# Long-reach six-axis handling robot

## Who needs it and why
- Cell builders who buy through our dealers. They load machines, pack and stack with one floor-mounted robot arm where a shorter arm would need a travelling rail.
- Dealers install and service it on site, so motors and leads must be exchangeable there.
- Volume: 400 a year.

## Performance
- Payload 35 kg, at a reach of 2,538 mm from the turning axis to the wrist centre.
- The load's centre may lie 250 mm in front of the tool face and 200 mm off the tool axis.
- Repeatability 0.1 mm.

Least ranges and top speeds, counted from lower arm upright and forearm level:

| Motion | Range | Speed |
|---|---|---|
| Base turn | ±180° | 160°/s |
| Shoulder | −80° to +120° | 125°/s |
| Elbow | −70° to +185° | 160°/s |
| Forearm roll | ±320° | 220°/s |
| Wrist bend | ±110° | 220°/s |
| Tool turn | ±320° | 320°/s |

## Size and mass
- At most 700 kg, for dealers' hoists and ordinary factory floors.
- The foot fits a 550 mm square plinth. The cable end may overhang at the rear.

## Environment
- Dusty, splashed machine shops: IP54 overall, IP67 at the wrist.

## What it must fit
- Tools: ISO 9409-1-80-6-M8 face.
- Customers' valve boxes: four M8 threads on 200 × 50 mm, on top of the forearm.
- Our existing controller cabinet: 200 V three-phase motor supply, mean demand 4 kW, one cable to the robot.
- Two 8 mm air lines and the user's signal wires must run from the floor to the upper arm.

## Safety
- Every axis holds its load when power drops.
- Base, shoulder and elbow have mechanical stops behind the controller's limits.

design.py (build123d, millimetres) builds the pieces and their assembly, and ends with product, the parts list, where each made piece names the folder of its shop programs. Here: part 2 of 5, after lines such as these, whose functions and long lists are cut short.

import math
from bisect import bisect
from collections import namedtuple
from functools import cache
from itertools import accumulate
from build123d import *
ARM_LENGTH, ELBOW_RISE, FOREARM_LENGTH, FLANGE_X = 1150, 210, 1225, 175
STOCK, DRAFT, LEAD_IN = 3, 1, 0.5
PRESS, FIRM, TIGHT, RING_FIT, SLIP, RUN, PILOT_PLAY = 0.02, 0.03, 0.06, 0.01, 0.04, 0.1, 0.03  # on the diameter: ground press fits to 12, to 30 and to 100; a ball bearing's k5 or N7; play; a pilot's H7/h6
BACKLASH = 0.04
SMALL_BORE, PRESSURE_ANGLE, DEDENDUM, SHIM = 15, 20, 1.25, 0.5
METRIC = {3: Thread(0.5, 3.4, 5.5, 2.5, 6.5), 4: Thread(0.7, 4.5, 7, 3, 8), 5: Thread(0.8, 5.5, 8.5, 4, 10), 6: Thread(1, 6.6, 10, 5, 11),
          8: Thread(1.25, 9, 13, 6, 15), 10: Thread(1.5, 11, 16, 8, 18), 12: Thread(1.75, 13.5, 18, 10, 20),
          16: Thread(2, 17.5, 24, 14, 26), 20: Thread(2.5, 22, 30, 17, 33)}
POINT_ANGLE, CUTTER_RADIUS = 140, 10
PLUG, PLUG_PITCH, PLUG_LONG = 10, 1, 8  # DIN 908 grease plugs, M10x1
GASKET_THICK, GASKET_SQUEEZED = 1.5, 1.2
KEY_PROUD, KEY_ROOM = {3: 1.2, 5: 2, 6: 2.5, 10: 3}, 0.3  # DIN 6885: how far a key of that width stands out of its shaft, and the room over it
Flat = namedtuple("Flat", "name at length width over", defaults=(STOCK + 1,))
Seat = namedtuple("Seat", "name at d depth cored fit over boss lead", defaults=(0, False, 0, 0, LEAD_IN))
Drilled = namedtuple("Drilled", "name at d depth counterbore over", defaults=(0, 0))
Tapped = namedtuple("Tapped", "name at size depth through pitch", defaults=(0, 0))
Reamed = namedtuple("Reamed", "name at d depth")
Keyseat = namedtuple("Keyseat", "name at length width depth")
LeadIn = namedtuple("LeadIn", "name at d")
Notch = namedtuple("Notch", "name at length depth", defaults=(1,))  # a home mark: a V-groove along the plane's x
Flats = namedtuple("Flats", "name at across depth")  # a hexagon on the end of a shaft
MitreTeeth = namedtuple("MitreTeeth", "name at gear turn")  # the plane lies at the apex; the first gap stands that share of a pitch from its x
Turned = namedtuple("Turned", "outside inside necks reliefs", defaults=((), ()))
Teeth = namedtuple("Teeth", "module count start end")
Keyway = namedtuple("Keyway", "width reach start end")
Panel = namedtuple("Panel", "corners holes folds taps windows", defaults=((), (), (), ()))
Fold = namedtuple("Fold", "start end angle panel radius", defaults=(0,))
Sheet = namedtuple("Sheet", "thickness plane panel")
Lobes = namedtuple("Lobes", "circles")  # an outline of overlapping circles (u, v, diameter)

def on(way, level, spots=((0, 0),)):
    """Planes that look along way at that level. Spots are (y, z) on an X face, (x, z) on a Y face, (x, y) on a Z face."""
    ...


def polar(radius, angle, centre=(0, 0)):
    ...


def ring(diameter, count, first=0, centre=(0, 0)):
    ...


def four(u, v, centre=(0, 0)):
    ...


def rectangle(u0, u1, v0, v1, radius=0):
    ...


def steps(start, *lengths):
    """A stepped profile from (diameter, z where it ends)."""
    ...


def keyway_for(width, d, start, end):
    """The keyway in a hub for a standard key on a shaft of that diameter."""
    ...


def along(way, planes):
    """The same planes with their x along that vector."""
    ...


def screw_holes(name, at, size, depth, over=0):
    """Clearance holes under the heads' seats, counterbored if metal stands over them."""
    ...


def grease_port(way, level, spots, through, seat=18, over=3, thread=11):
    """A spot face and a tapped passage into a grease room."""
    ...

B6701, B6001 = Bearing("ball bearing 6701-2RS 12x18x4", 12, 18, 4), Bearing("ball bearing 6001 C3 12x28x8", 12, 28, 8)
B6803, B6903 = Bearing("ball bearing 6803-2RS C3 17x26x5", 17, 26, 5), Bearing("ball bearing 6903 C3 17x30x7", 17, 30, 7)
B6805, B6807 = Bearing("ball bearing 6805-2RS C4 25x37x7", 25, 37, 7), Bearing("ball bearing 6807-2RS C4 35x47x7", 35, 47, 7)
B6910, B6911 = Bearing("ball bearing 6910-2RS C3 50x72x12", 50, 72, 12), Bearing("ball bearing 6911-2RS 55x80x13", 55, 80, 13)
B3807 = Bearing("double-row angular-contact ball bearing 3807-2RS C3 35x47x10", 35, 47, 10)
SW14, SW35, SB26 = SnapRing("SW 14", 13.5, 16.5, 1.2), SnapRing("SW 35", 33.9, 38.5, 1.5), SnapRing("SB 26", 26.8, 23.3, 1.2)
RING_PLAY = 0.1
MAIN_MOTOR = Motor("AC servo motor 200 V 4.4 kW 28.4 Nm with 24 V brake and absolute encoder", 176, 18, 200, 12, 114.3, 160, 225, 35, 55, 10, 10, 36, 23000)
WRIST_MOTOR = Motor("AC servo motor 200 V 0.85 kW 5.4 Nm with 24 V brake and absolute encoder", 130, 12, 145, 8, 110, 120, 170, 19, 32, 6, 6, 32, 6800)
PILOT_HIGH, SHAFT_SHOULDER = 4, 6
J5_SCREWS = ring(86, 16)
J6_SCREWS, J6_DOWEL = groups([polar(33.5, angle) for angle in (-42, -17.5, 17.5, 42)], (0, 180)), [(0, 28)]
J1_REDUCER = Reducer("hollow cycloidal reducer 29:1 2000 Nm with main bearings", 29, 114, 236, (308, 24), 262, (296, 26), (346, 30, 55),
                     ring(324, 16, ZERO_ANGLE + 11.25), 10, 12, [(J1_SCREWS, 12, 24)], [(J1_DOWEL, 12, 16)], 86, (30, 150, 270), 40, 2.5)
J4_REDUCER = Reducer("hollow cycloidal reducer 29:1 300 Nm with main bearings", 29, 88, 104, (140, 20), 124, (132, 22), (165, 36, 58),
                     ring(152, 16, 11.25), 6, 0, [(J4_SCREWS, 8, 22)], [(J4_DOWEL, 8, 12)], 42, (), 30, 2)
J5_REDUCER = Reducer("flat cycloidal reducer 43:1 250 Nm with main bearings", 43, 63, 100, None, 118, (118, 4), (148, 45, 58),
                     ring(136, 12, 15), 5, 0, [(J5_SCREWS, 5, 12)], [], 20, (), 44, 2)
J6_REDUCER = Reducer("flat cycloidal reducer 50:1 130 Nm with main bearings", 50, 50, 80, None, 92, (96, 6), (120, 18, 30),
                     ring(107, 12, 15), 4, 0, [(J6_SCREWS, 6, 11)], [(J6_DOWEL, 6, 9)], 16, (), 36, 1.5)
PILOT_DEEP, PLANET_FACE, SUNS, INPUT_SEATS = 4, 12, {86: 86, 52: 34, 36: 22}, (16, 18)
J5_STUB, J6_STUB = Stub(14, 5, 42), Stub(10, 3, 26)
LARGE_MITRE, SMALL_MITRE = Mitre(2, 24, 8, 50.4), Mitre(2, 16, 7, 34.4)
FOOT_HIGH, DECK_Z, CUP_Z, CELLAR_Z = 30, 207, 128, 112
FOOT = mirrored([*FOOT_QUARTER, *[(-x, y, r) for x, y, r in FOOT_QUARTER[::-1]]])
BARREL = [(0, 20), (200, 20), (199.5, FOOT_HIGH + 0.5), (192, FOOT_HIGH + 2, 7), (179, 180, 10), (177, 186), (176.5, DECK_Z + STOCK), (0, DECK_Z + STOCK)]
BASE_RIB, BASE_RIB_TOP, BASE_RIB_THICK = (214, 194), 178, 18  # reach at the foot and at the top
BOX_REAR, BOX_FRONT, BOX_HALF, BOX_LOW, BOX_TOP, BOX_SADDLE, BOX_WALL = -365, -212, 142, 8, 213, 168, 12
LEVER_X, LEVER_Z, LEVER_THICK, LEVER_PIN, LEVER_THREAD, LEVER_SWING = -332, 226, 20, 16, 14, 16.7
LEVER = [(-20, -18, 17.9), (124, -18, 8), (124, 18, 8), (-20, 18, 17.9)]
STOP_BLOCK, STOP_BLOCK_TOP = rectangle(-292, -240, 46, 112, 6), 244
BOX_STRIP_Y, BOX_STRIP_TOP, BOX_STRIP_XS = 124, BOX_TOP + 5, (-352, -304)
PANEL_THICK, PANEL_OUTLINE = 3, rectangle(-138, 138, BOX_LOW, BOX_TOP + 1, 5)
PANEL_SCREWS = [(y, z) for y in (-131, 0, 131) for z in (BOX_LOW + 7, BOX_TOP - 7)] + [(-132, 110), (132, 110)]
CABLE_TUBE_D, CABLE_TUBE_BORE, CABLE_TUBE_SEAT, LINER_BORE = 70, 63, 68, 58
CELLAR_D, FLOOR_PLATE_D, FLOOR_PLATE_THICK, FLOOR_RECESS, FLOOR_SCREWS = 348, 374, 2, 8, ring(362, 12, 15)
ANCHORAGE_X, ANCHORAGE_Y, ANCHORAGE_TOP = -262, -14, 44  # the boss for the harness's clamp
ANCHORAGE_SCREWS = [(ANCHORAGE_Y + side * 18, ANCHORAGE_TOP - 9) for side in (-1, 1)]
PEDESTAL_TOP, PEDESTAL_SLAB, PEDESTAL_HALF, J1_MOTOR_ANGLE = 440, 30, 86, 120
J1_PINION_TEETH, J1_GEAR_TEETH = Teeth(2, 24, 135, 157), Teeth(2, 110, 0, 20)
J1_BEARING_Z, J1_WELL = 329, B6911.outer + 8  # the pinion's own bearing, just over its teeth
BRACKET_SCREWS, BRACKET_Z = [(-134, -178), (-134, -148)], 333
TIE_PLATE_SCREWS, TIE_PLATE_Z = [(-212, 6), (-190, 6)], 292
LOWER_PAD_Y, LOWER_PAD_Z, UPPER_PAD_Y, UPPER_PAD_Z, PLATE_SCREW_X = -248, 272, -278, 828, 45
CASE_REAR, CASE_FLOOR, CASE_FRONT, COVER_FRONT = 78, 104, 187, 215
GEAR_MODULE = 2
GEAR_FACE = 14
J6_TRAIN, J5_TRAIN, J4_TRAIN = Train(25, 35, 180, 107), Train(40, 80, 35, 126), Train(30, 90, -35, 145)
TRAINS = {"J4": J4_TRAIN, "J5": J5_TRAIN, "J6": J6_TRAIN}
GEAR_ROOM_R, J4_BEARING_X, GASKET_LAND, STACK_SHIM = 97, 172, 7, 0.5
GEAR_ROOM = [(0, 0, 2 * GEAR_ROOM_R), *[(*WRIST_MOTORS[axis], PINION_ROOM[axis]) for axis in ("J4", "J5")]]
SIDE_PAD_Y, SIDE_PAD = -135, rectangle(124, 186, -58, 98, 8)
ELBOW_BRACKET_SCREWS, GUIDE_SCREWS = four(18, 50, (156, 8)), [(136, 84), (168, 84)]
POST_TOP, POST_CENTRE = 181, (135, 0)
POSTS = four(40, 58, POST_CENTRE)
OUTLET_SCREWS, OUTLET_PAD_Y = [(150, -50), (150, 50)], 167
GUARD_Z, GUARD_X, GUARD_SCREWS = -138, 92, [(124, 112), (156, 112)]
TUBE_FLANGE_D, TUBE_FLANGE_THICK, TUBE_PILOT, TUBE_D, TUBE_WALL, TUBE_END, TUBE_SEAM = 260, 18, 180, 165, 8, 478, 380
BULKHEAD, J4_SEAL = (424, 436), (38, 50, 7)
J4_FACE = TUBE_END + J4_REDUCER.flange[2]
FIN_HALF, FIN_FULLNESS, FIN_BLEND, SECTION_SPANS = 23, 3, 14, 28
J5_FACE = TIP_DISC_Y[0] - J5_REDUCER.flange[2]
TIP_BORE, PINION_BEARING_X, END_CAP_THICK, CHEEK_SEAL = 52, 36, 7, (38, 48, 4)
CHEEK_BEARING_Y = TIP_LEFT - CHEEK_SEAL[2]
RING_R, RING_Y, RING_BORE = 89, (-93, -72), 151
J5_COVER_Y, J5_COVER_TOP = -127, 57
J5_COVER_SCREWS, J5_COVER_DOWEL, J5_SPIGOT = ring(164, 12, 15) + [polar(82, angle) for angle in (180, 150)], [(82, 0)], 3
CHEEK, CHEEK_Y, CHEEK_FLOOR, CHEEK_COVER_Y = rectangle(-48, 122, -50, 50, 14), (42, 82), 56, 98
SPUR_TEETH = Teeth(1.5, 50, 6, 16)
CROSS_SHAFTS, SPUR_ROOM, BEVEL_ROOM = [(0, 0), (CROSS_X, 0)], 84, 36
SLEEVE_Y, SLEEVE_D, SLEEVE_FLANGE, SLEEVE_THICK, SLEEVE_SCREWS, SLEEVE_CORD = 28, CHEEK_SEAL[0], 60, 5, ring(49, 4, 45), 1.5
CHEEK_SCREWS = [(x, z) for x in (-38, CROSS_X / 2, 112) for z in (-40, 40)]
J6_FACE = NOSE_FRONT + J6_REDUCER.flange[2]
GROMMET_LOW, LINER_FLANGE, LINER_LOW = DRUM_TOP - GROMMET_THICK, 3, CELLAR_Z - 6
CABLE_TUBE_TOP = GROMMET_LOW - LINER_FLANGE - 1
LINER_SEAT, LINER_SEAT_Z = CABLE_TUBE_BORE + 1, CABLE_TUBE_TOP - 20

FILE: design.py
# The liner is pressed into the tube up to its flange and ends below it in a bell mouth
LINER = Turned(steps(LINER_LOW, (CABLE_TUBE_BORE - 0.4, LINER_SEAT_Z), (LINER_SEAT + TIGHT, CABLE_TUBE_TOP), (CABLE_TUBE_D - 1, CABLE_TUBE_TOP + LINER_FLANGE)),
               [(LINER_BORE + 3, LINER_LOW), (LINER_BORE + 1, LINER_LOW + 1.5), (LINER_BORE, LINER_LOW + 4), (LINER_BORE, CABLE_TUBE_TOP), (LINER_BORE + 3, CABLE_TUBE_TOP + LINER_FLANGE)])
J1_GEAR_SCREWS, J1_GEAR_HUB = ring(104, 6), 118
J1_GEAR = Turned(steps(0, (J1_GEAR_TEETH.module * (J1_GEAR_TEETH.count + 2), J1_GEAR_TEETH.end)), steps(0, (J1_REDUCER.input, 10), (190, J1_GEAR_TEETH.end)))
J1_GEAR_FEATURES = [screw_holes("hub screws", on("+Z", 10, J1_GEAR_SCREWS), 6, 11)]
J1_PINION_SEAT = J1_PINION_TEETH.end - 11
J1_PINION_TIP, J1_PINION_COLLAR = J1_PINION_TEETH.module * (J1_PINION_TEETH.count + 2), PEDESTAL_TOP - SHAFT_SHOULDER - J1_BEARING_Z
SLOT_RELIEF = 4  # a groove at the end of each blind keyway, into which the slotting tool runs out
J1_PINION_KEYWAY = keyway_for(MAIN_MOTOR.key, MAIN_MOTOR.shaft, 0, MAIN_MOTOR.shaft_length - SHAFT_SHOULDER)
J1_PINION = Turned(steps(0, (52, J1_PINION_COLLAR - 6), (61, J1_PINION_COLLAR), (B6911.bore + RING_FIT, J1_PINION_COLLAR + B6911.width), (J1_PINION_TIP, J1_PINION_TEETH.end)),
                   steps(0, (MAIN_MOTOR.shaft, J1_PINION_KEYWAY.end + SLOT_RELIEF), (METRIC[10].clearance, J1_PINION_SEAT), (METRIC[10].counterbore, J1_PINION_TEETH.end)),
                   [(40, J1_PINION_COLLAR + B6911.width, J1_PINION_TEETH.start)], [(43, J1_PINION_KEYWAY.end, J1_PINION_KEYWAY.end + SLOT_RELIEF)])
PINION_X, PINION_BORE_DEEP, PINION_SEAT = CASE_REAR + SHAFT_SHOULDER, 28, 32
PINION_TEETH = {axis: Teeth(GEAR_MODULE, t.pinion, t.x - PINION_X - 1, t.x - PINION_X + GEAR_FACE + 1) for axis, t in TRAINS.items()}
PINION_KEYWAY = keyway_for(WRIST_MOTOR.key, WRIST_MOTOR.shaft, 0, PINION_BORE_DEEP - SLOT_RELIEF)
PINIONS = {axis: Turned(steps(0, (32, t.start), (GEAR_MODULE * (t.count + 2), t.end)), steps(0, (WRIST_MOTOR.shaft, PINION_BORE_DEEP), (METRIC[6].clearance, PINION_SEAT), (METRIC[6].counterbore, t.end)),
                        reliefs=[(25.5, PINION_KEYWAY.end, PINION_BORE_DEEP)]) for axis, t in PINION_TEETH.items()}
GEAR_TEETH = {axis: Teeth(GEAR_MODULE, t.gear, t.x, t.x + GEAR_FACE) for axis, t in TRAINS.items()}
TIPS = {axis: GEAR_MODULE * (t.count + 2) for axis, t in GEAR_TEETH.items()}
J6_BEARING_X, J5_BEARING_X = J5_TRAIN.x - 2, J4_TRAIN.x - 2
# Long shafts. Each is keyed and shrunk into its gear on the bench, up to a shoulder, and ends in an involute spline with a pointed lead-in
Shaft = namedtuple("Shaft", "d bore start seat shoulder press key high long spline socket")  # socket: the bore of the hub that the spline enters
SPLINE_MODULE, SPLINE_LEAD, HOB_ROOM, KEY_END = 0.6, 1.5, 12, 3
CONE_LONG = 6  # a cone of 16 to 30 degrees leads bearings and seal from the hob's neck onto the body, and keeps J4's body clear of its reducer's input
J5_SOCKET, J6_SOCKET = (95, 113), (128, 142)  # back from the wrist centre. The J6 pinion's tail enters the J5 shaft first, then J5's spline engages, then J6's
J4_SOCKET = (J4_FACE - J4_REDUCER.length, J4_FACE - J4_REDUCER.length + 31)
SHAFTS = {"J4": Shaft(J4_SEAL[0], 28, 158, 36, J4_BEARING_X + B6910.width, FIRM, 6, 4, 20, Teeth(SPLINE_MODULE, 55, J4_SOCKET[0] + HOB_ROOM, J4_SOCKET[1] - 1), 32),
          "J5": Shaft(26, 16, 133, 24, J5_BEARING_X + B6807.width, FIRM, 5, 3, 12, Teeth(SPLINE_MODULE, 38, FOREARM_LENGTH - J5_SOCKET[1], FOREARM_LENGTH - J5_SOCKET[0] - 1), 22),
          "J6": Shaft(B6701.bore - PRESS, 0, 100, 10, J6_BEARING_X + B6805.width, PRESS, 3, 3, 20, Teeth(SPLINE_MODULE, 17, FOREARM_LENGTH - J6_SOCKET[1], FOREARM_LENGTH - J6_SOCKET[0] - 1), 9.5)}
KEYSEAT_DEEP = 1.8
J5_STEADY_SEAT, J5_SHAFT_FRONT = B6805.bore - PRESS, B6805.bore - RUN  # the shaft floats in its steady bearing, which slides on over the thinner length ahead of the seat
# The J6 shaft slides through two ball bearings. Each goes in from its end of the J5 shaft by a wider way, and is pressed home in a reamed seat: (diameter, depth)
STEADY_BORES = [(B6701.outer + 0.2, 198), (B6701.outer - RING_FIT, 204), (B6701.outer - 0.2, 204.5)]
STEADY_LEAD = 1  # at the mouths, where the J6 pinion's tail enters with its ring
STEADY_XS = (SHAFTS["J5"].start + STEADY_BORES[1][1] - B6701.width, SHAFTS["J5"].spline.end - STEADY_BORES[1][1])
GEAR_BORES = {axis: s.seat - s.press for axis, s in SHAFTS.items()}


def body_end(s):
    return s.spline.start - HOB_ROOM - CONE_LONG


def shaft_profile(s, body, bores=()):
    """body: the steps between the gear's seat and the cone down to the neck that the hob runs out into; bores: the steps into each end of a tube."""
    t, neck_start = s.spline, s.spline.start - HOB_ROOM
    tip, root = t.module * (t.count + 2), t.module * (t.count - 2 * DEDENDUM)
    neck = root - 0.2
    outside = [*steps(s.start, (s.seat, s.shoulder), *body[:-1], (body[-1], body_end(s))), (neck, neck_start), *steps(neck_start, (tip, t.end - SPLINE_LEAD)), (root, t.end)]
    mouth = [(bores[0][0] + 2 * STEADY_LEAD, 0), *steps(STEADY_LEAD, *bores), (s.bore, bores[-1][1])] if bores else [(s.bore, 0)] if s.bore else []
    inside = [*[(d, s.start + deep) for d, deep in mouth], *[(d, t.end - deep) for d, deep in mouth[::-1]]]
    return Turned(outside, inside, [(neck, neck_start, t.start)])


SHAFT_PROFILES = {"J4": shaft_profile(SHAFTS["J4"], [SHAFTS["J4"].d]),
                  "J5": shaft_profile(SHAFTS["J5"], [(SHAFTS["J5"].d, J4_FACE - B6805.width - 1), (J5_STEADY_SEAT, J4_FACE), J5_SHAFT_FRONT], STEADY_BORES),
                  "J6": shaft_profile(SHAFTS["J6"], [SHAFTS["J6"].d])}
GEARS = {
    "J6": Turned(steps(CASE_FLOOR - B6805.width, (B6805.bore + RING_FIT, CASE_FLOOR), (28, J6_TRAIN.x), (TIPS["J6"], J6_TRAIN.x + GEAR_FACE), (28, J6_BEARING_X), (B6805.bore + RING_FIT, J6_BEARING_X + B6805.width)),
                 steps(CASE_FLOOR - B6805.width, (GEAR_BORES["J6"], J6_BEARING_X + B6805.width))),
    "J5": Turned(steps(J6_BEARING_X, (50, J5_TRAIN.x), (TIPS["J5"], J5_TRAIN.x + GEAR_FACE), (39, J5_BEARING_X), (B6807.bore + RING_FIT, J5_BEARING_X + B6807.width)),
                 steps(J6_BEARING_X, (B6805.outer - RING_FIT, J6_BEARING_X + B6805.width), (B6805.outer - 4, J6_BEARING_X + B6805.width + 2), (GEAR_BORES["J5"], J5_BEARING_X + B6807.width))),
    "J4": Turned(steps(J5_BEARING_X, (62, J4_TRAIN.x), (TIPS["J4"], J4_TRAIN.x + GEAR_FACE), (56, J4_BEARING_X), (B6910.bore + RING_FIT, J4_BEARING_X + B6910.width)),
                 steps(J5_BEARING_X, (B6807.outer - RING_FIT, J5_BEARING_X + B6807.width), (B6807.outer - 4, J5_BEARING_X + B6807.width + 2), (GEAR_BORES["J4"], J4_BEARING_X + B6910.width))),
}
GEAR_KEYWAYS = {axis: Keyway(s.key, s.seat / 2 + s.high - KEYSEAT_DEEP + KEY_ROOM, GEARS[axis].inside[-2][1], GEARS[axis].inside[-1][1]) for axis, s in SHAFTS.items()}
SLEEVE_TOP, HEXAGON = CHEEK_FLOOR + SLEEVE_THICK, 10
# The cheek bearing's inner ring floats on the sleeve: the J5 reducer alone places the wrist along its axis
SLEEVE = Turned(steps(SLEEVE_Y, (B6807.bore - PRESS, CHEEK_BEARING_Y + 0.5), (SLEEVE_D - SLIP, CHEEK_FLOOR), (SLEEVE_FLANGE, SLEEVE_TOP)),
                steps(SLEEVE_Y, (B6001.outer - RING_FIT, SLEEVE_Y + B6001.width), (B6001.outer - 4, SLEEVE_TOP - B6001.width), (B6001.outer - RING_FIT, SLEEVE_TOP)))
SPACER_Y = (SLEEVE_Y + B6001.width, SLEEVE_TOP - B6001.width)
BEARING_SPACER = Turned(steps(SPACER_Y[0], (B6001.bore + 3.5, SPACER_Y[1])), steps(SPACER_Y[0], (B6001.bore + RUN, SPACER_Y[1])))  # takes the spur gear screw's pull off the balls
SLEEVE_FEATURES = [screw_holes("flange screws", on("+Z", SLEEVE_TOP, SLEEVE_SCREWS), 4, SLEEVE_THICK + 1)]
SPUR_GEAR = Turned(steps(0, (16, SPUR_TEETH.start), (SPUR_TEETH.module * (SPUR_TEETH.count + 2), SPUR_TEETH.end)), steps(0, (HEXAGON, SPUR_TEETH.end)))


def toe_share(g):
    """How far the toe of a mitre's teeth lies from the apex, as a share of the heel's distance."""
    return 1 - g.face * math.sqrt(2) / (g.module * g.count)


def mitre_blank(g, back, bore, necks=(), reliefs=(), tail=()):
    """Along +z from the apex. back: the steps behind the back cone; tail: the outside behind those; bore: the inside from the floor of the toe's recess on, where that floor's z is None."""
    def cone(height, share=1):
        rise, heel = height / math.sqrt(2), g.module * g.count / 2
        return round(2 * share * (heel + rise), 2), round(share * (heel - rise), 2)

    deep, toe = -(DEDENDUM + 0.35) * g.module, toe_share(g)
    (tip, front), (recess, floor), (heel_tip, heel_z), (rim, behind) = cone(g.module, toe), cone(deep, toe), cone(g.module), cone(deep)
    trimmed = [(g.outer, round(heel_z * g.outer / heel_tip, 2)), (g.outer, round(heel_z + (heel_tip - g.outer) / 2, 2))]
    inside = [(tip - 0.6, front), (recess - 0.6, floor), *[(d, floor if z is None else z) for d, z in bore]]
    return Turned([(tip, front), *trimmed, (rim, behind), *steps(behind, *back), *tail], inside, necks, reliefs)


def socket_mouth(s, end):
    """The bore of a splined hub, up to a mouth that is wider than the teeth."""
    return [(s.socket, end - SPLINE_LEAD), (s.socket + 2 * SPLINE_LEAD, end)]


# Each mitre gear bears on a shim that sets its mounting distance
J5_RING_Z, J6_FRONT_BEARING, J6_REAR_BEARING, J6_PINION_BORE = PINION_BEARING_X + B3807.width + SHIM, 21, 44, 12
J6_RING_Z, CROSS_END = J6_SOCKET[1] - 4, SLEEVE_TOP + SPUR_TEETH.end - 0.5
# The J6 pinion's second shim and its ring sit on the open end of its tail, clear of the J5 pinion's mouth, and bear on the tail bearing through a sleeve
TAIL_SLEEVE_Z, TAIL_SLEEVE_BORE, TAIL_SLEEVE_D, TAIL_SLEEVE_FOOT = (J6_REAR_BEARING + B6803.width, J6_RING_Z - SHIM), 15, 17, 19
J6_SHANK_END, J6_RING_SEAT, TAIL_CONE = TAIL_SLEEVE_Z[0] + 1, 14, 3
J6_TAIL = [*steps(J6_SHANK_END + TAIL_CONE, (TAIL_SLEEVE_BORE - 2 * RUN, J6_RING_Z - TAIL_CONE - SPLINE_LEAD)),
           *steps(J6_RING_Z - TAIL_CONE, (J6_RING_SEAT, J6_SOCKET[1] - SPLINE_LEAD)), (J6_RING_SEAT - 1, J6_SOCKET[1])]  # a cone leads onto each step
TAIL_SLEEVE = Turned([*steps(TAIL_SLEEVE_Z[0], (TAIL_SLEEVE_FOOT, J6_SHANK_END + 3 * TAIL_CONE), (TAIL_SLEEVE_D, TAIL_SLEEVE_Z[1] - 1)), (SW14.rim, TAIL_SLEEVE_Z[1])],
                     [*steps(TAIL_SLEEVE_Z[0], (B6803.bore + 2 * RUN, J6_SHANK_END + 1)), *steps(J6_SHANK_END + 1 + TAIL_CONE, (TAIL_SLEEVE_BORE, TAIL_SLEEVE_Z[1]))])
J5_MITRE_PINION = mitre_blank(LARGE_MITRE, [(39, PINION_BEARING_X - SHIM), (B3807.bore + RING_FIT, J5_RING_Z + 4), (B3807.bore - 1, J5_SOCKET[1])],
                              [*steps(None, (B6903.outer - RING_FIT, J6_FRONT_BEARING + B6903.width), (B6803.outer - RING_FIT, J6_REAR_BEARING + B6803.width), (24.6, J5_SOCKET[0])),
                               (SHAFTS["J5"].socket, J5_SOCKET[0]), *socket_mouth(SHAFTS["J5"], J5_SOCKET[1])],
                              [(SW35.groove, J5_RING_Z - RING_PLAY, J5_RING_Z + SW35.thick)], [(SB26.groove, J6_REAR_BEARING - SB26.thick - RING_PLAY, J6_REAR_BEARING)])
J6_MITRE_PINION = mitre_blank(SMALL_MITRE, [(21, J6_FRONT_BEARING - SHIM), (B6903.bore + RING_FIT, J6_SHANK_END)],
                              [*steps(None, (J6_PINION_BORE, J6_SOCKET[0])), (SHAFTS["J6"].socket, J6_SOCKET[0]), *socket_mouth(SHAFTS["J6"], J6_SOCKET[1])],
                              [(SW14.groove, J6_RING_Z - RING_PLAY, J6_RING_Z + SW14.thick)], tail=J6_TAIL)
CROSS_SHAFT = mitre_blank(SMALL_MITRE, [(16.5, SLEEVE_Y - SHIM), (B6001.bore + RING_FIT, CROSS_END)], [])
CROSS_SHAFT_FEATURES = [Tapped("gear screw", on("+Z", CROSS_END), 5, 12.5), Flats("hexagon", on("+Z", CROSS_END), HEXAGON - SLIP, SPUR_TEETH.end)]
MITRE_TEETH = {name: MitreTeeth("teeth", on("-Z", 0), g, turn) for name, g, turn in (
    ("J5 pinion", LARGE_MITRE, 0.5), ("J5 wheel", LARGE_MITRE, 0), ("J6 pinion", SMALL_MITRE, 0.5), ("cross shaft", SMALL_MITRE, 0), ("J6 wheel", SMALL_MITRE, 0.5))}
STUBS = {"J5": (LARGE_MITRE, J5_STUB, 28), "J6": (SMALL_MITRE, J6_STUB, 20)}  # each wheel's teeth, stub and hub
MITRE_WHEELS = {axis: mitre_blank(g, [(hub, stub.shoulder - SHIM)], steps(None, (stub.d, stub.shoulder - SHIM))) for axis, (g, stub, hub) in STUBS.items()}
WHEEL_KEYWAYS = {axis: keyway_for(stub.key, stub.d, MITRE_WHEELS[axis].inside[1][1], stub.shoulder - SHIM) for axis, (_, stub, _) in STUBS.items()}
J5_COVER_IN = -RING_Y[0] - J5_SPIGOT
J5_COVER = Turned([*steps(J5_COVER_IN, (RING_BORE - PILOT_PLAY, -RING_Y[0]), (2 * RING_R, 103)), (2 * J5_COVER_TOP, -J5_COVER_Y)],
                  steps(J5_COVER_IN, (J5_REDUCER.case + 6, -J5_FACE - 2), (J5_REDUCER.output, -J5_FACE), (PLUG - PLUG_PITCH, -J5_COVER_Y)))
J5_COVER_FEATURES = [screw_holes("outer screws", on("+Z", 101, J5_COVER_SCREWS), 5, 9, 16), screw_holes("inner screws", on("+Z", -J5_COVER_Y - 5.5, J5_SCREWS), 5, 8, 6),
                     Drilled("dowel seat", on("+Z", 101, J5_COVER_DOWEL), 0, 0, METRIC[5].counterbore, 16), Reamed("dowel", on("+Z", 101, J5_COVER_DOWEL), 6, 9),
                     Tapped("puller threads", on("+Z", -J5_COVER_Y, ring(103, 2, 101.25)), 4, 7), *grease_port("+Z", -J5_COVER_Y - 3, [(0, 0)], 10, 17, 4, 10)]
FLANGE_D, FLANGE_SPIGOT, FLANGE_RECESS, FLANGE_PILOT = 100, 8, (50, 6), (30, 3)  # ISO 9409-1-80-6-M8
SEAL_RING_END, FLANGE_SEAL = FLANGE_X - FLANGE_SPIGOT, (FLANGE_D, 108, 5)
SEAL_RING = Turned([(114, 142), (114, 160), (112, 162), (112, SEAL_RING_END)],
                   steps(142, (J6_REDUCER.nose[0] - TIGHT, J6_FACE - J6_REDUCER.nose[1]), (90, 153), (FLANGE_D + 2, SEAL_RING_END - FLANGE_SEAL[2]), (FLANGE_SEAL[1], SEAL_RING_END)))
TOOL_FLANGE = Turned(steps(J6_FACE - FLANGE_PILOT[1], (FLANGE_PILOT[0] - SLIP, J6_FACE), (FLANGE_D, FLANGE_X)),
                     steps(FLANGE_X - FLANGE_RECESS[1], (FLANGE_RECESS[0], FLANGE_X)))
TOOL_FLANGE_FEATURES = [Tapped("tool threads", on("+Z", FLANGE_X, ring(80, 6)), 8, 14), Reamed("tool dowel", on("+Z", FLANGE_X, [(0, -40)]), 8, 14),
                        Reamed("second dowel", on("+Z", FLANGE_X, [(0, 42)]), 6, 10), screw_holes("flange screws", on("+Z", FLANGE_X - 8, J6_SCREWS), 6, FLANGE_X - J6_FACE - 7, 8),
                        Reamed("reducer dowel", on("-Z", J6_FACE, J6_DOWEL), 6, 8), Notch("home mark", along((0, 1, 0), on("+Z", FLANGE_X, [(0, -FLANGE_D / 2)])), 4, 0.6)]
TUBE_BACK = COVER_FRONT + TUBE_FLANGE_THICK
TUBE_COLLAR = 10
TUBE_RAW = [(74.5, COVER_FRONT - 10), (94, COVER_FRONT - 10), (94, COVER_FRONT - 1), (133, COVER_FRONT - 1), (133, TUBE_BACK + 1), (TUBE_D / 2 + 16, TUBE_BACK + 1), (TUBE_D / 2, TUBE_BACK + TUBE_COLLAR),
            (TUBE_D / 2, TUBE_SEAM - 1.5), (TUBE_D / 2 - 1, TUBE_SEAM), (TUBE_D / 2, TUBE_SEAM + 1.5), (TUBE_D / 2, TUBE_END + 5)]
TUBE_CORE = [(59, TUBE_END + 5), (59, BULKHEAD[1] + 2), (19, BULKHEAD[1] + 3), (19, BULKHEAD[0]), (TUBE_D / 2 - TUBE_WALL, BULKHEAD[0] - 3, 12)]
TUBE_NEAR = [((TUBE_PILOT - PILOT_PLAY) / 2 - LEAD_IN, COVER_FRONT - PILOT_DEEP), ((TUBE_PILOT - PILOT_PLAY) / 2, COVER_FRONT - PILOT_DEEP + LEAD_IN), ((TUBE_PILOT - PILOT_PLAY) / 2, COVER_FRONT),
             (TUBE_FLANGE_D / 2, COVER_FRONT), (TUBE_FLANGE_D / 2, TUBE_BACK + 9)]
TUBE_FAR = [(TUBE_D / 2 + 1, TUBE_BACK + TUBE_COLLAR + 1), (TUBE_D / 2 + 1, TUBE_BACK + TUBE_COLLAR - 1), (TUBE_D / 2 + TUBE_COLLAR, TUBE_BACK), (TUBE_FLANGE_D / 2 + 1, TUBE_BACK)]
TUBE_SEAT = [(J4_REDUCER.case / 2 + LEAD_IN, TUBE_END), (J4_REDUCER.case / 2, TUBE_END - LEAD_IN), (J4_REDUCER.case / 2, BULKHEAD[1])]
TUBE_SEAL_SEAT = [(J4_SEAL[1] / 2 + LEAD_IN, BULKHEAD[1]), *[(d / 2, z) for d, z in steps(BULKHEAD[1] - LEAD_IN, (J4_SEAL[1], BULKHEAD[1] - J4_SEAL[2]), (J4_SEAL[0] + 4, BULKHEAD[0] - 2))]]

# ---------------------------------------------------------------- sheet pieces
BRACKET_THICK, STRUT_THICK, HARNESS_D, WRAP_D, SLEEVE_OVER_D, PLATE_HALF, PLATE_RISE, SADDLE_SPAN = 3, 5, 42, 44, 50, 84, 18, 66
LOWER_CLAMP_Z, UPPER_CLAMP_Z, BOOT_D = 184, 746, 66
MAIN_SOCKET, MAIN_SOCKET_WINDOW, MAIN_SOCKET_SCREWS = (-28, 92), (46, 92), (28, 54)
USER_SOCKET, USER_SOCKET_D, AIR_INLETS, FIELDBUS_PORT, AIR_D = (82, 58), 28, [(-92, 62), (-92, 98)], (-92, 134), 14
BOARD, BOARD_AT, BOARD_SCREWS, BOARD_STANDOFF = (84, 64, 1.6), (72, 156), four(36, 26), 10
BOARD_HOLE, BOARD_PLUG_X, CELL_X, CELL_ROW, PEG_D = 3.2, -36, -22, 10, 2.6
HOLDER_PEGS = [(CELL_X + u, side * CELL_ROW + v) for side in (-1, 1) for u, v in ((2.75, 6), (49.25, -6))]
BOARD_SPOTS = [(BOARD_AT[0] + u, BOARD_AT[1] + v) for u, v in BOARD_SCREWS]


def holes(spots, d):
    return [(u, v, d) for u, v in spots]


def strip(width, *run, folds=()):
    """Panels of one width in a row. run: a length or (length, holes), then an angle and the next length, and so on."""
    length, bored = run[0] if isinstance(run[0], tuple) else (run[0], ())
    angle, radius = (run[1] if isinstance(run[1], tuple) else (run[1], 0)) if run[1:] else (0, 0)
    corner = 0 if run[1:] else min(5, length / 2)
    onward = [Fold((width / 2, length), (-width / 2, length), angle, strip(width, *run[2:]), radius)] if run[1:] else []
    return Panel([(-width / 2, 0), (width / 2, 0), (width / 2, length, corner), (-width / 2, length, corner)], bored, [*onward, *folds])


def saddle_holes(v):
    return holes([(-SADDLE_SPAN / 2, v), (SADDLE_SPAN / 2, v)], METRIC[5].clearance)


JOGGLE = 45
JOGGLE_FLAT = (PLATE_RISE - 3 * BRACKET_THICK * (1 - math.cos(math.radians(JOGGLE)))) / math.sin(math.radians(JOGGLE))
JOGGLE_RUN = JOGGLE_FLAT * math.cos(math.radians(JOGGLE)) + 3 * BRACKET_THICK * math.sin(math.radians(JOGGLE))
FOOT_HALF = 16
PLATE_HOLES = holes([(-PLATE_SCREW_X, FOOT_HALF), (PLATE_SCREW_X, FOOT_HALF)], METRIC[6].clearance)
LOWER_SHELF, UPPER_SHELF = LOWER_PAD_Z - FOOT_HALF - JOGGLE_RUN, UPPER_PAD_Z - FOOT_HALF - JOGGLE_RUN
PLATE_WIDE = 2 * PLATE_HALF
LOWER_PLATE = Sheet(BRACKET_THICK, Plane((0, LOWER_PAD_Y, LOWER_PAD_Z + FOOT_HALF), x_dir=(-1, 0, 0), z_dir=(0, -1, 0)),
                    strip(PLATE_WIDE, (2 * FOOT_HALF, PLATE_HOLES), JOGGLE, JOGGLE_FLAT, -JOGGLE,
                          (LOWER_SHELF - 104, [(64, LOWER_SHELF - 126, 7), (-64, LOWER_SHELF - 126, 7), *saddle_holes(LOWER_SHELF - LOWER_CLAMP_Z)]), -30, 14))
UPPER_PLATE = Sheet(BRACKET_THICK, Plane((0, UPPER_PAD_Y, UPPER_PAD_Z + FOOT_HALF), x_dir=(-1, 0, 0), z_dir=(0, -1, 0)),
                    strip(PLATE_WIDE, (2 * FOOT_HALF, PLATE_HOLES), JOGGLE, JOGGLE_FLAT, -JOGGLE,
                          (UPPER_SHELF - 724, [(-62, 11, 7), (-62, 42, 7), *saddle_holes(UPPER_SHELF - UPPER_CLAMP_Z)]),
                          folds=[Fold((-PLATE_HALF, 0), (PLATE_HALF, 0), JOGGLE, strip(PLATE_WIDE, JOGGLE_FLAT, -JOGGLE, 46, -30, 14))]))
SADDLE_THICK, SADDLE_WIDE, SADDLE_FOOT = 2, 30, 15
BASE_HARNESS_D, BASE_SADDLE_SPAN = 48, 72


def saddle(d, span):
    leg, edge = d / 2 - 2 * SADDLE_THICK, d / 2 + 2 * SADDLE_THICK + SADDLE_FOOT
    hole = edge - span / 2
    return Sheet(SADDLE_THICK, Plane((-edge, 0, 0), x_dir=(0, -1, 0)),
                 strip(SADDLE_WIDE, (SADDLE_FOOT, [(0, hole, 5.5)]), 90, leg, (-180, d / 2), leg, 90, (SADDLE_FOOT, [(0, SADDLE_FOOT - hole, 5.5)])))


SADDLE, BASE_SADDLE = saddle(HARNESS_D, SADDLE_SPAN), saddle(BASE_HARNESS_D, BASE_SADDLE_SPAN)
# The bracket in the connector box on which the harness's twist ends
SHELF_Z, SHELF_HALF, SHELF_LONG, SHELF_HOLES = ANCHORAGE_TOP + 14, 45, 36, 19
SHELF_BEND_Z, SHELF_CLAMP_X = SHELF_Z - 2 * BRACKET_THICK, ANCHORAGE_X + BRACKET_THICK + SHELF_HOLES
SHELF_EDGE = [(ANCHORAGE_Y + side * SHELF_HALF, SHELF_BEND_Z) for side in (1, -1)]
BASE_BRACKET = Sheet(BRACKET_THICK, Plane.YZ.offset(ANCHORAGE_X - BRACKET_THICK), Panel(
    [*SHELF_EDGE, (SHELF_EDGE[1][0], ANCHORAGE_TOP + 2), *[(ANCHORAGE_Y + side * 28, ANCHORAGE_TOP - 16, 4) for side in (-1, 1)], (SHELF_EDGE[0][0], ANCHORAGE_TOP + 2)],
    holes(ANCHORAGE_SCREWS, METRIC[6].clearance),
    [Fold(*SHELF_EDGE, 90, strip(2 * SHELF_HALF, (SHELF_LONG, holes([(side * BASE_SADDLE_SPAN / 2, SHELF_HOLES) for side in (-1, 1)], METRIC[5].clearance))))]))
# The leads' service loop, from that bracket back to the main socket: each bend's roll, radius and angle. With it the wired panel draws off the box, for the cells and the bracket's screws
SERVICE_BENDS, BEND_STOPS, LEADS_ABOVE, PANEL_OUT = [(-116, 48, 175), (37, 50, 150)], 8, 22, 180
STRUT_RADIUS = 8
BEND_ROOM, STRUT_ROOM = 2 * BRACKET_THICK, STRUT_RADIUS + STRUT_THICK
HEAD_BRACKET_Y, HEAD_BRACKET_LOW, HEAD_TIE = -312, BRACKET_Z + STRUT_ROOM, [(-121, 405), (-96, 364)]
HEAD_BRACKET = Sheet(STRUT_THICK, Plane.XZ.offset(-HEAD_BRACKET_Y - STRUT_THICK), Panel(
    [(-156, HEAD_BRACKET_LOW), (-112, HEAD_BRACKET_LOW), (-112, 348), (-70, 356, 5), (-104, 426, 6), (-134, 412, 10), (-152, 375, 8), (-198, 374, 4), (-198, 349, 4), (-156, 349)],
    holes([*HEAD_TIE, (-187, 362), (-166, 362)], 5.5),
    [Fold((-156, HEAD_BRACKET_LOW), (-112, HEAD_BRACKET_LOW), -90, strip(44, (167, [(0, y - HEAD_BRACKET_Y - STRUT_ROOM, 9) for _, y in BRACKET_SCREWS])), STRUT_RADIUS)]))
TIE_PLATE_Y, TIE_PLATE_LOW, TIE_XS, TIE_ZS = -22, TIE_PLATE_Z + STRUT_ROOM, (-180, -165), (420, 478)
TIE_PLATE = Sheet(STRUT_THICK, Plane.XZ.offset(-TIE_PLATE_Y - STRUT_THICK), Panel(
    [(-224, TIE_PLATE_LOW), (-178, TIE_PLATE_LOW), (-178, 338, 4), (-153, 350, 4), (-153, 440, 4), (-108, 456, 4), (-108, 494, 6), (-215, 494, 6), (-215, 440, 4), (-228, 404, 6), (-228, 358, 6), (-224, 352)],
    holes([(x, z) for x in TIE_XS for z in TIE_ZS], 6.6),
    [Fold((-224, TIE_PLATE_LOW), (-178, TIE_PLATE_LOW), -90, strip(46, (28, [(x + 201, y - TIE_PLATE_Y - STRUT_ROOM, 6.6) for x, y in TIE_PLATE_SCREWS])), STRUT_RADIUS)]))
ELBOW_OUT_Y, SLANT, SLANT_HALF, SLANT_TOP, ELBOW_TIE = -346, 60, 50, (325, -27), [(126, 32), (88, 76)]
SLANT_LOW, ELBOW_WEB_WIDE = polar(-2 * SLANT_HALF, SLANT, SLANT_TOP), SIDE_PAD_Y - ELBOW_OUT_Y - 2 * STRUT_ROOM
ELBOW_SHELF = Panel([(-SLANT_HALF, 0), (SLANT_HALF, 0), (SLANT_HALF, 4), (146, 4, 4), (140, 48, 10), (116, 82, 6), (84, 90, 8), (25, 56, 10), (-12, 47, 8), (-SLANT_HALF, 14, 4)],
                    holes([(11, 32), (39, 32), *ELBOW_TIE], 5.5))
ELBOW_WEB_PANEL = Panel(rectangle(-SLANT_HALF, SLANT_HALF, 0, ELBOW_WEB_WIDE), holes([(-35, 104), (-35, 134), (25, 26)], 6.6),
                        [Fold((SLANT_HALF, ELBOW_WEB_WIDE), (-SLANT_HALF, ELBOW_WEB_WIDE), 90, ELBOW_SHELF, STRUT_RADIUS)])
ELBOW_BRACKET = Sheet(STRUT_THICK, Plane.XZ.offset(-SIDE_PAD_Y), Panel(
    [(128, 70, 4), (128, -54, 4), (186, -54, 10), SLANT_LOW, SLANT_TOP, (256, -14), (186, 26), (186, 70, 4)],
    holes(ELBOW_BRACKET_SCREWS, METRIC[8].clearance), [Fold(SLANT_LOW, SLANT_TOP, 90, ELBOW_WEB_PANEL, STRUT_RADIUS)]))
GUIDE_TIE = [(0, 11), (0, 35)]
GUIDE = Sheet(STRUT_THICK, Plane.XZ.offset(-SIDE_PAD_Y), Panel(
    [(126, 73, 4), (178, 73, 4), (178, 138), (184, 138), (184, 134), (228, 134), (228, 138), (236, 138), (274, 104, 3), (292, 128, 3), (244, 172, 50), (114, 172, 4), (114, 134), (126, 134)],
    holes(GUIDE_SCREWS, METRIC[8].clearance), [Fold((184, 134), (228, 134), -90, strip(44, (46, holes(GUIDE_TIE, 5.5))), STRUT_RADIUS)]))
OUTLET_X, OUTLET_HALF, OUTLET_SOCKET_Z, OUTLET_SOCKET_D, OUTLET_AIR_ZS = 196, 110, 80, 20, (35, -25)
OUTLET_Y, OUTLET_EDGE = OUTLET_PAD_Y + 23, OUTLET_X - BEND_ROOM
OUTLET_FRONT = Panel([(-OUTLET_HALF, 0), (OUTLET_HALF, 0), (OUTLET_HALF, 32, 6), (-OUTLET_HALF, 32, 6)],
                     [*[(-z, 17, AIR_D + 0.5) for z in OUTLET_AIR_ZS], (-OUTLET_SOCKET_Z, 17, OUTLET_SOCKET_D + 0.5)])
OUTLET_BRACKET = Sheet(BRACKET_THICK, Plane.XZ.offset(-OUTLET_PAD_Y - BRACKET_THICK), Panel(
    [(OUTLET_EDGE, -OUTLET_HALF), (OUTLET_EDGE, OUTLET_HALF), (124, OUTLET_HALF, 8), (124, -OUTLET_HALF, 8)], holes(OUTLET_SCREWS, METRIC[6].clearance),
    [Fold((OUTLET_EDGE, -OUTLET_HALF), (OUTLET_EDGE, OUTLET_HALF), -90, OUTLET_FRONT)]))
GUARD_EDGE = GUARD_X + BEND_ROOM
LEAD_GUARD = Sheet(BRACKET_THICK, Plane.XY.offset(GUARD_Z - BRACKET_THICK), Panel(
    [(GUARD_EDGE, 172), (GUARD_EDGE, 72), (172, 72, 8), (172, 172, 8)], holes(GUARD_SCREWS, METRIC[6].clearance),
    [Fold((GUARD_EDGE, 172), (GUARD_EDGE, 72), -90, Panel([(-50, 0), (50, 0), (46, 136, 8), (-60, 160, 8), (-60, 20), (-50, 12)], holes([(30, 60), (30, 80)], 6.6)))]))
TOP_PLATE_THREADS = holes(four(40, 40, POST_CENTRE), 6) + holes(ring(88, 4, 0, POST_CENTRE), 5)
TOP_PLATE = Sheet(10, Plane.XY.offset(POST_TOP), Panel(rectangle(78, 202, -84, 84, 34), holes(POSTS, METRIC[8].clearance), (), TOP_PLATE_THREADS))
ZERO_PLATE, ZERO_TICK, TICK_WIDE, TICK_DEEP = Sheet(2, Plane.XY, Panel(rectangle(-22, 22, -11, 11, 1))), 9, 0.2, 0.3
STOP_LEVER = Sheet(LEVER_THICK, Plane.XY, Panel(LEVER))
LEVER_FEATURES = [Reamed("pivot", on("+Z", LEVER_THICK), LEVER_PIN, LEVER_THICK + 1)]
PANEL_GASKET = Sheet(GASKET_THICK, Plane.YZ.offset(BOX_REAR), Panel(PANEL_OUTLINE, holes(PANEL_SCREWS, METRIC[5].clearance), windows=[rectangle(-124, 124, 23, 199, 6)]))
FLOOR_PLATE_Z, FLOOR_RIM, FLOOR_HOLES = FLOOR_RECESS - GASKET_SQUEEZED - FLOOR_PLATE_THICK, Lobes([(0, 0, FLOOR_PLATE_D)]), holes(FLOOR_SCREWS, METRIC[4].clearance)
FLOOR_PLATE = Sheet(FLOOR_PLATE_THICK, Plane.XY.offset(FLOOR_PLATE_Z), Panel(FLOOR_RIM, FLOOR_HOLES))
FLOOR_GASKET = Sheet(GASKET_THICK, Plane.XY.offset(FLOOR_PLATE_Z + FLOOR_PLATE_THICK), Panel(FLOOR_RIM, [*FLOOR_HOLES, (0, 0, CELLAR_D)]))
CASING_GASKET = Sheet(GASKET_THICK, Plane.YZ.offset(CASE_FRONT - GASKET_SQUEEZED), Panel(Lobes([(y, z, d + 2 * GASKET_LAND - 1) for y, z, d in GEAR_ROOM]), windows=[Lobes(GEAR_ROOM)]))
CHEEK_GASKET = Sheet(GASKET_THICK, Plane.XZ.offset(-CHEEK_Y[1]), Panel([(x - math.copysign(1, x), z - math.copysign(1, z), r) for x, z, r in CHEEK], holes(CHEEK_SCREWS, METRIC[5].clearance),
                                                                       windows=[Lobes(holes(CROSS_SHAFTS, SPUR_ROOM))]))
CONNECTOR_PANEL = Sheet(PANEL_THICK, Plane.YZ.offset(BOX_REAR - PANEL_THICK), Panel(
    PANEL_OUTLINE,
    [*holes(PANEL_SCREWS, METRIC[5].clearance), *holes([*AIR_INLETS, FIELDBUS_PORT], AIR_D + 0.5), (*USER_SOCKET, USER_SOCKET_D + 0.5), *holes(BOARD_SPOTS, METRIC[3].clearance),
     *holes(four(*MAIN_SOCKET_SCREWS, MAIN_SOCKET), METRIC[4].clearance)],
    windows=[rectangle(MAIN_SOCKET[0] - MAIN_SOCKET_WINDOW[0] / 2, MAIN_SOCKET[0] + MAIN_SOCKET_WINDOW[0] / 2, MAIN_SOCKET[1] - MAIN_SOCKET_WINDOW[1] / 2, MAIN_SOCKET[1] + MAIN_SOCKET_WINDOW[1] / 2, 3)]))


# ================================================================ sketches and features
def outline(corners):
    """A face in the XY plane from corners (u, v) or (u, v, radius), or from lobes."""
    if isinstance(corners, Lobes):
        return (Sketch() + [disc(d, (u, v)) for u, v, d in corners.circles]).face()
    points = [Vector(c[0], c[1]) for c in corners]
    if sum(a.cross(b).Z for a, b in zip(points, points[1:] + points[:1])) < 0:
        points, corners = points[::-1], corners[::-1]
    turns = []
    for k, point in enumerate(points):
        back, ahead = (points[k - 1] - point).normalized(), (points[(k + 1) % len(points)] - point).normalized()
        radius, half = sum(corners[k][2:]), math.radians(back.get_angle(ahead)) / 2
        if radius:
            middle = point + (back + ahead).normalized() * (radius / math.sin(half) - radius)
            turns.append((point + back * radius / math.tan(half), middle, point + ahead * radius / math.tan(half)))
        else:
            turns.append((point,))
    edges = []
    for turn, following in zip(turns, turns[1:] + turns[:1]):
        edges += [Edge.make_three_point_arc(*turn)] if len(turn) == 3 else []
        edges += [Edge.make_line(turn[-1], following[0])] if (following[0] - turn[-1]).length > 1e-6 else []
    return Face(Wire(edges))


def disc(diameter, spot=(0, 0)):
    return Face(Wire.make_circle(diameter / 2, Plane((*spot, 0))))


def section(profile):
    """A half section (radius, z) that is revolved about Z."""
    return Plane.XZ * outline(profile)


def prism(face, axis, start, end, taper=0, edge=0):
    """A sketch drawn along X, Y or Z from one level to another, with draft and a round on its far rim."""
    plane = {"X": Plane.YZ.offset(start), "Y": Plane.XZ.offset(-start), "Z": Plane.XY.offset(start)}[axis]
    way = Vector(*[(end - start) * (k == axis) for k in "XYZ"])
    placed = plane * face
    placed = placed if placed.normal_at().dot(way) > 0 else -placed
    solid = Solid.extrude_taper(placed, way, taper) if taper else Solid.extrude(placed, way)
    return solid.fillet(edge, solid.faces().sort_by(Axis((0, 0, 0), way))[-1].edges()) if edge else solid


def eased(solid, radius):
    """A cast form with all its edges rounded."""
    return solid.fillet(radius, solid.edges())


def rod(diameter, start, end, spot=(0, 0), axis="Z"):
    return prism(disc(diameter, spot), axis, start, end)


def lathe(profile):
    """A solid of revolution about Z from (radius, z) points."""
    return Solid.revolve(section([p for p, q in zip(profile, profile[1:] + profile[:1]) if p[:2] != q[:2]]), 360, Axis.Z)


def block(x0, x1, y0, y1, z0, z1, edge=0):
    solid = Solid.make_box(x1 - x0, y1 - y0, z1 - z0, Plane((x0, y0, z0)))
    return eased(solid, edge) if edge else solid


def drill_point(diameter):
    return diameter / 2 / math.tan(math.radians(POINT_ANGLE / 2))


def tap_drill(hole):
    """Pitch, drill and drilled depth of a tapped hole."""
    pitch = hole.pitch or METRIC[hole.size].pitch
    return pitch, round((hole.size - pitch) * 20) / 20, hole.through or hole.depth + 2 * pitch


def hollow(feature):
    """The metal that a feature takes away, below and above the XY plane."""
    f, kind = feature, type(feature)
    if kind is Flat:
        return prism(outline(rectangle(-f.length / 2, f.length / 2, -f.width / 2, f.width / 2, CUTTER_RADIUS + 0.5)), "Z", 0, f.over)
    if kind is Keyseat:
        return prism(outline(rectangle(-f.length / 2, f.length / 2, -f.width / 2, f.width / 2, f.width / 2)), "Z", -f.depth, 1)
    if kind is Flats:
        return prism(Face(disc(2 * f.across).outer_wire(), [hexagon(f.across).outer_wire()]), "Z", -f.depth, 0)
    if kind is MitreTeeth:
        return Rot(180, 0, 0) * Compound(mitre_gaps(f.gear, f.turn))
    if kind is Notch:
        ends = [Pos(side * f.length / 2, 0) * lathe([(0, -f.depth), (f.depth + 1, 1), (0, 1)]) for side in (-1, 1)]
        return prism(outline([(0, -f.depth), (f.depth + 1, 1), (-f.depth - 1, 1)]), "X", -f.length / 2, f.length / 2).fuse(*ends)
    if kind is LeadIn:
        wall = [(f.d / 2 - LEAD_IN, -2 * LEAD_IN), (f.d / 2 + LEAD_IN, 0)]
    elif kind is Seat:
        lead = f.lead * f.fit
        wall = [(f.d / 2, -f.depth), (f.d / 2, -lead), (f.d / 2 + lead, 0), (f.d / 2 + lead, f.over)]
    elif kind is Drilled:
        wall = [(f.d / 2, -f.depth), (f.d / 2, 0), (f.counterbore / 2, 0), (f.counterbore / 2, f.over)] if f.counterbore else [(f.d / 2, -f.depth), (f.d / 2, 0)]
    elif kind is Reamed:
        wall = [(0, -f.depth - 1 - drill_point(f.d)), (f.d / 2 - 0.1, -f.depth - 1), (f.d / 2 - 0.1, -f.depth), (f.d / 2, -f.depth), (f.d / 2, 0)]
    else:
        _, core, deep = tap_drill(f)
        wall = [(0, -deep - drill_point(core)), (core / 2, -deep), (core / 2, -f.depth), (f.size / 2, -f.depth), (f.size / 2, 0)][(deep == f.depth) * 2:]
    middle = f.boss / 2 if kind is Seat else 0
    return lathe([(middle, wall[0][1]), *wall, (middle, wall[-1][1])])


def machine(features):
    """Cuts faces, seats and holes into the piece that is being built."""
    tools = [plane.location * tool for feature in features for tool in [hollow(feature)] for plane in feature.at]
    if tools:
        add(tools, mode=Mode.SUBTRACT)


def contour(turned, lead=LEAD_IN):
    """The half section (radius, z) of a turned piece, its outer corners chamfered."""
    low, high = turned.outside[0][1], turned.outside[-1][1]
    inside = turned.inside if turned.inside and turned.inside[0][1] == low else [(0, low), (0, turned.inside[0][1] if turned.inside else high), *turned.inside]
    inside = inside if inside[-1][1] == high else [*inside, (0, inside[-1][1]), (0, high)]
    corners, points = [Vector(d / 2, z) for d, z in turned.outside + inside[::-1]], []
    for k, p in enumerate(corners):
        back, ahead = corners[k - 1] - p, corners[(k + 1) % len(corners)] - p
        hidden = 2 * p.X < SMALL_BORE and p.Y not in (low, high)
        sharp = p.X and not hidden and back.cross(ahead).Z < 0 and abs(back.dot(ahead)) < 1e-6 and min(back.length, ahead.length) > 2 * lead
        points += [p + back.normalized() * lead, p + ahead.normalized() * lead] if sharp else [p]
    return [(p.X, p.Y) for p in points]


def half_tooth(teeth, radius, thinned=BACKLASH):
    """Half the angle that an involute tooth takes up at that radius."""
    pitch, angle = teeth.module * teeth.count / 2, math.radians(PRESSURE_ANGLE)
    involute = lambda a: math.tan(a) - a
    return math.degrees((math.pi * teeth.module / 2 - thinned) / (2 * pitch) + involute(angle) - involute(math.acos(min(pitch * math.cos(angle) / radius, 1))))


def tooth_gaps(teeth):
    """What the hob takes away: involute flanks, a tooth on +X."""
    m, count = teeth.module, teeth.count
    pitch = m * count / 2
    base, root, tip = pitch * math.cos(math.radians(PRESSURE_ANGLE)), pitch - DEDENDUM * m, pitch + DEDENDUM * m
    foot, middle = max(base, root), 180 / count
    flanks = [[(*polar(r, middle + side * (middle - half_tooth(teeth, r))), 0) for r in (root, foot, (foot + tip) / 2, tip)] for side in (-1, 1)]
    edges = [Edge.make_line(flanks[0][k], flanks[1][k]) for k in (0, 3)]
    edges += [Edge.make_three_point_arc(*f[1:]) for f in flanks] + [Edge.make_line(*f[:2]) for f in flanks if foot > root]
    gap = prism(Face(Wire(edges)), "Z", teeth.start, teeth.end)
    return [Rot(0, 0, 360 * k / count) * gap for k in range(count)]


def socket_outline(s):
    """The section of the broach for a shaft's spline."""
    t = s.spline
    pitch = t.module * t.count / 2
    radii = (s.socket / 2 - 0.05, pitch + 0.3 * t.module, pitch + DEDENDUM * t.module)
    return [polar(r, 360 * k / t.count + side * half_tooth(t, r, -BACKLASH / 2)) for k in range(t.count) for side in (-1, 1) for r in radii[::-side]]


def mitre_flank(g, count=7):
    """One side of the tooth gap on +X, from the root to above the tip: points at z = 1 on the rays from the apex. The flank is a spherical involute with a straight foot."""
    pitch, reach = math.pi / 4, g.module * g.count / math.sqrt(2)
    base = math.asin(math.sin(pitch) * math.cos(math.radians(PRESSURE_ANGLE)))
    root, top = (pitch + math.atan(height * g.module / reach) for height in (-DEDENDUM, 1.1))
    involute = lambda cone: math.acos(math.cos(cone) / math.cos(base)) / math.sin(base) - math.acos(math.tan(base) / math.tan(cone))
    half_gap = lambda cone: (math.pi * g.module / 2 + BACKLASH) / (g.module * g.count) + involute(cone) - involute(pitch)
    cones = [base + (top - base) * (k / (count - 1)) ** 1.5 for k in range(count)]
    flank = [Vector(*polar(math.tan(cone), math.degrees(half_gap(cone))), 1) for cone in cones]
    return [Vector(math.tan(root), flank[0].Y * math.cos(base) / math.cos(root), 1), *flank]


def mitre_gaps(g, turn):
    """What the cutter takes away; the first gap stands that share of a pitch from +X."""
    heel, left = g.module * g.count / 2, mitre_flank(g)
    right = [Vector(p.X, -p.Y, 1) for p in left]
    straight = [Edge.make_line(*ends) for ends in (left[:2], right[:2], (left[0], right[0]), (left[-1], right[-1]))]
    rim = Wire([*straight, Edge.make_spline(left[1:]), Edge.make_spline(right[1:])])
    gap = Solid.make_loft([scale(rim, z, about=(0, 0, 0), mode=Mode.PRIVATE).wire() for z in (heel / 2, heel + 1.2 * g.module)], ruled=True)
    return [Rot(0, 0, 360 * (k + turn) / g.count) * gap for k in range(g.count)]


def collar(bore, outer, start, end):
    return lathe(rectangle(bore / 2, outer / 2, start, end))


def keyway(way):
    return block(0, way.reach, -way.width / 2, way.width / 2, way.start, way.end)


def hexagon(across):
    return outline(ring(across / math.cos(math.pi / 6), 6))


def fold_frame(fold):
    """Where a fold's panel would start if it were not bent: v points away from the parent."""
    start, end = Vector(*fold.start[:2]), Vector(*fold.end[:2])
    return Plane((start + end) / 2, x_dir=start - end).location


def panel_face(panel):
    cuts = [disc(d, (u, v)) for u, v, d in panel.holes] + [outline(window) for window in panel.windows]
    return Face(outline(panel.corners).outer_wire(), [cut.outer_wire() for cut in cuts])


def panels(sheet):
    """Each panel of a bent sheet with its place, and each bend as a solid."""
    t, flats, bends = sheet.thickness, [(sheet.panel, sheet.plane.location)], []
    for panel, place in flats:
        for fold in panel.folds:
            radius, width, edge = fold.radius or t, math.dist(fold.start[:2], fold.end[:2]), place * fold_frame(fold)
            centre = t + radius if fold.angle > 0 else -radius
            cut = Plane.XZ * outline(rectangle(-width / 2, width / 2, 0, t))
            bends.append(edge * Solid.revolve(cut, abs(fold.angle), Axis((0, 0, centre), (fold.angle, 0, 0))))
            flats.append((fold.panel, edge * Pos(0, 0, centre) * Rot(fold.angle, 0, 0) * Pos(0, 0, -centre)))
    return flats, bends


def sheet_threads(sheet):
    t = sheet.thickness
    return [Tapped("thread", [Plane(place * Pos(u, v, t))], size, t, t) for panel, place in panels(sheet)[0] for u, v, size in panel.taps]


def bent(sheet, features=()):
    flats, bends = panels(sheet)
    with BuildPart() as piece:
        for panel, place in flats:
            extrude(place * panel_face(panel), sheet.thickness, dir=Plane(place).z_dir)
        for bend in bends:
            add(bend)
        machine([*sheet_threads(sheet), *features])
    return piece.part


def turned_piece(turned, features=(), teeth=None, key=None):
    with BuildPart() as piece:
        revolve(section(contour(turned)), Axis.Z)
        for d, start, end in turned.necks:
            add(collar(d, max(turned.outside)[0] + 1, start, end), mode=Mode.SUBTRACT)
        for d, start, end in turned.reliefs:
            add(rod(d, start, end), mode=Mode.SUBTRACT)
        if teeth:
            add(tooth_gaps(teeth), mode=Mode.SUBTRACT)
        if key:
            add(keyway(key), mode=Mode.SUBTRACT)
        machine(features)
    return piece.part


def oval(x, y0, y1, half_high, fullness, fins):
    """A forearm section across X: an oval (fullness 2 is an ellipse) that blends into four fins. Its halves lean in from the parting plane y = 0 by the draft."""
    def swell(y, z):
        shares = [((abs(a) / fins) ** FIN_FULLNESS + (abs(b) / min(FIN_HALF, fins)) ** FIN_FULLNESS) ** (-1 / FIN_FULLNESS) for a, b in ((y, z), (z, y))] if fins else []
        return (1 + sum(share ** FIN_BLEND for share in shares)) ** (1 / FIN_BLEND)

    edges, n = [], SECTION_SPANS
    for high in (y1, y0):
        lean, turns = math.tan(math.radians(1.5 * DRAFT)) * abs(high), [k * math.pi / 400 for k in range(401)]
        rise = [abs(math.sin(t)) ** (2 / fullness) if 0 < k < 400 else 0 for k, t in enumerate(turns)]
        plain = [(high * r, (half_high - lean * r) * math.copysign(abs(math.cos(t)) ** (2 / fullness), math.cos(t))) for t, r in zip(turns, rise)]
        fine = [Vector(x, y * swell(y, z), z * swell(y, z)) for y, z in plain]
        run = [0, *accumulate((b - a).length for a, b in zip(fine, fine[1:]))]
        spots = [(bisect(run, s := run[-1] * k / n) - 1, s) for k in range(1, n)]
        points = [fine[0], *(fine[i] + (fine[i + 1] - fine[i]) * ((s - run[i]) / (run[i + 1] - run[i])) for i, s in spots), fine[-1]]
        ways = [Vector(0, way * high, -lean).normalized() * (run[-1] / n) for way in (1, -1)]
        edges.append(Edge.make_spline(points, ways, parameters=list(range(n + 1)), scale=False))
    return Wire(edges)


def even(rows, count=31):
    """Rows at even steps, on curves that pass through the given ones and never overshoot them."""
    rates = [[(v - u) / (b[0] - a[0]) for u, v in zip(a, b)] for a, b in zip(rows, rows[1:])]
    slopes = [rates[0], *([2 * p * q / (p + q) if p * q > 0 else 0 for p, q in zip(a, b)] for a, b in zip(rates, rates[1:])), rates[-1]]
    out = []
    for i in range(count):
        x = rows[0][0] + (rows[-1][0] - rows[0][0]) * i / (count - 1)
        k = min(bisect([row[0] for row in rows], x), len(rows) - 1) - 1
        h = rows[k + 1][0] - rows[k][0]
        t = (x - rows[k][0]) / h
        out.append([(1 + 2 * t) * (1 - t) ** 2 * a + t * (1 - t) ** 2 * h * p + t * t * (3 - 2 * t) * b + t * t * (t - 1) * h * q
                    for a, b, p, q in zip(rows[k], rows[k + 1], slopes[k], slopes[k + 1])])
    return out


ALONG_X, ALONG_Y, AGAINST_Y = Plane.YZ.location, Rot(-90, 0, 0), Rot(90, 0, 0)


# ================================================================ castings: the outside as poured, the rooms that cores leave, then the machining
def poured(outside, rooms, features=()):
    with BuildPart() as piece:
        add(outside)
        for room in rooms:
            add(room, mode=Mode.SUBTRACT)
        machine(features)
    return piece.part


@cache
def base_outside():
    """A conical barrel with four ribs on a square foot; behind it the connector box with the stop lever's boss and blocks, and two tapped strips."""
    with BuildPart() as base:
        add(prism(outline(FOOT), "Z", -STOCK, FOOT_HIGH, DRAFT, 4))
        revolve(section(BARREL), Axis.Z)
        rib = Solid.make_loft([(Plane.XY.offset(z) * outline(rectangle(160, reach, -half, half, 4))).outer_wire()
                               for z, reach, half in ((20, BASE_RIB[0], BASE_RIB_THICK / 2 + 2), (BASE_RIB_TOP, BASE_RIB[1], BASE_RIB_THICK / 2))])
        add([Rot(0, 0, angle) * rib.fillet(3, rib.faces().sort_by(Axis.Z)[-1].edges()) for angle in (45, 135, 225, 315)])
        add(prism(outline(rectangle(BOX_REAR - 2 * STOCK, -90, -BOX_HALF, BOX_HALF, 4)), "Z", BOX_LOW, BOX_SADDLE, DRAFT))
        add(prism(outline(rectangle(BOX_REAR - 2 * STOCK, BOX_FRONT + 3, -BOX_HALF, BOX_HALF, 4)), "Z", BOX_LOW, BOX_TOP + 2, DRAFT))
        add(prism(disc(44, (LEVER_X, 0)), "Z", BOX_TOP, LEVER_Z + 2, 3))
        for side in (-1, 1):
            add(prism(outline([(x, side * y, r) for x, y, r in STOP_BLOCK]), "Z", BOX_TOP, STOP_BLOCK_TOP, 2, 3))
            add(prism(outline(rectangle(BOX_STRIP_XS[0] - 10, BOX_STRIP_XS[1] + 10, side * BOX_STRIP_Y - 11, side * BOX_STRIP_Y + 11, 3)), "Z", BOX_TOP, BOX_STRIP_TOP, 5))
    return base.part
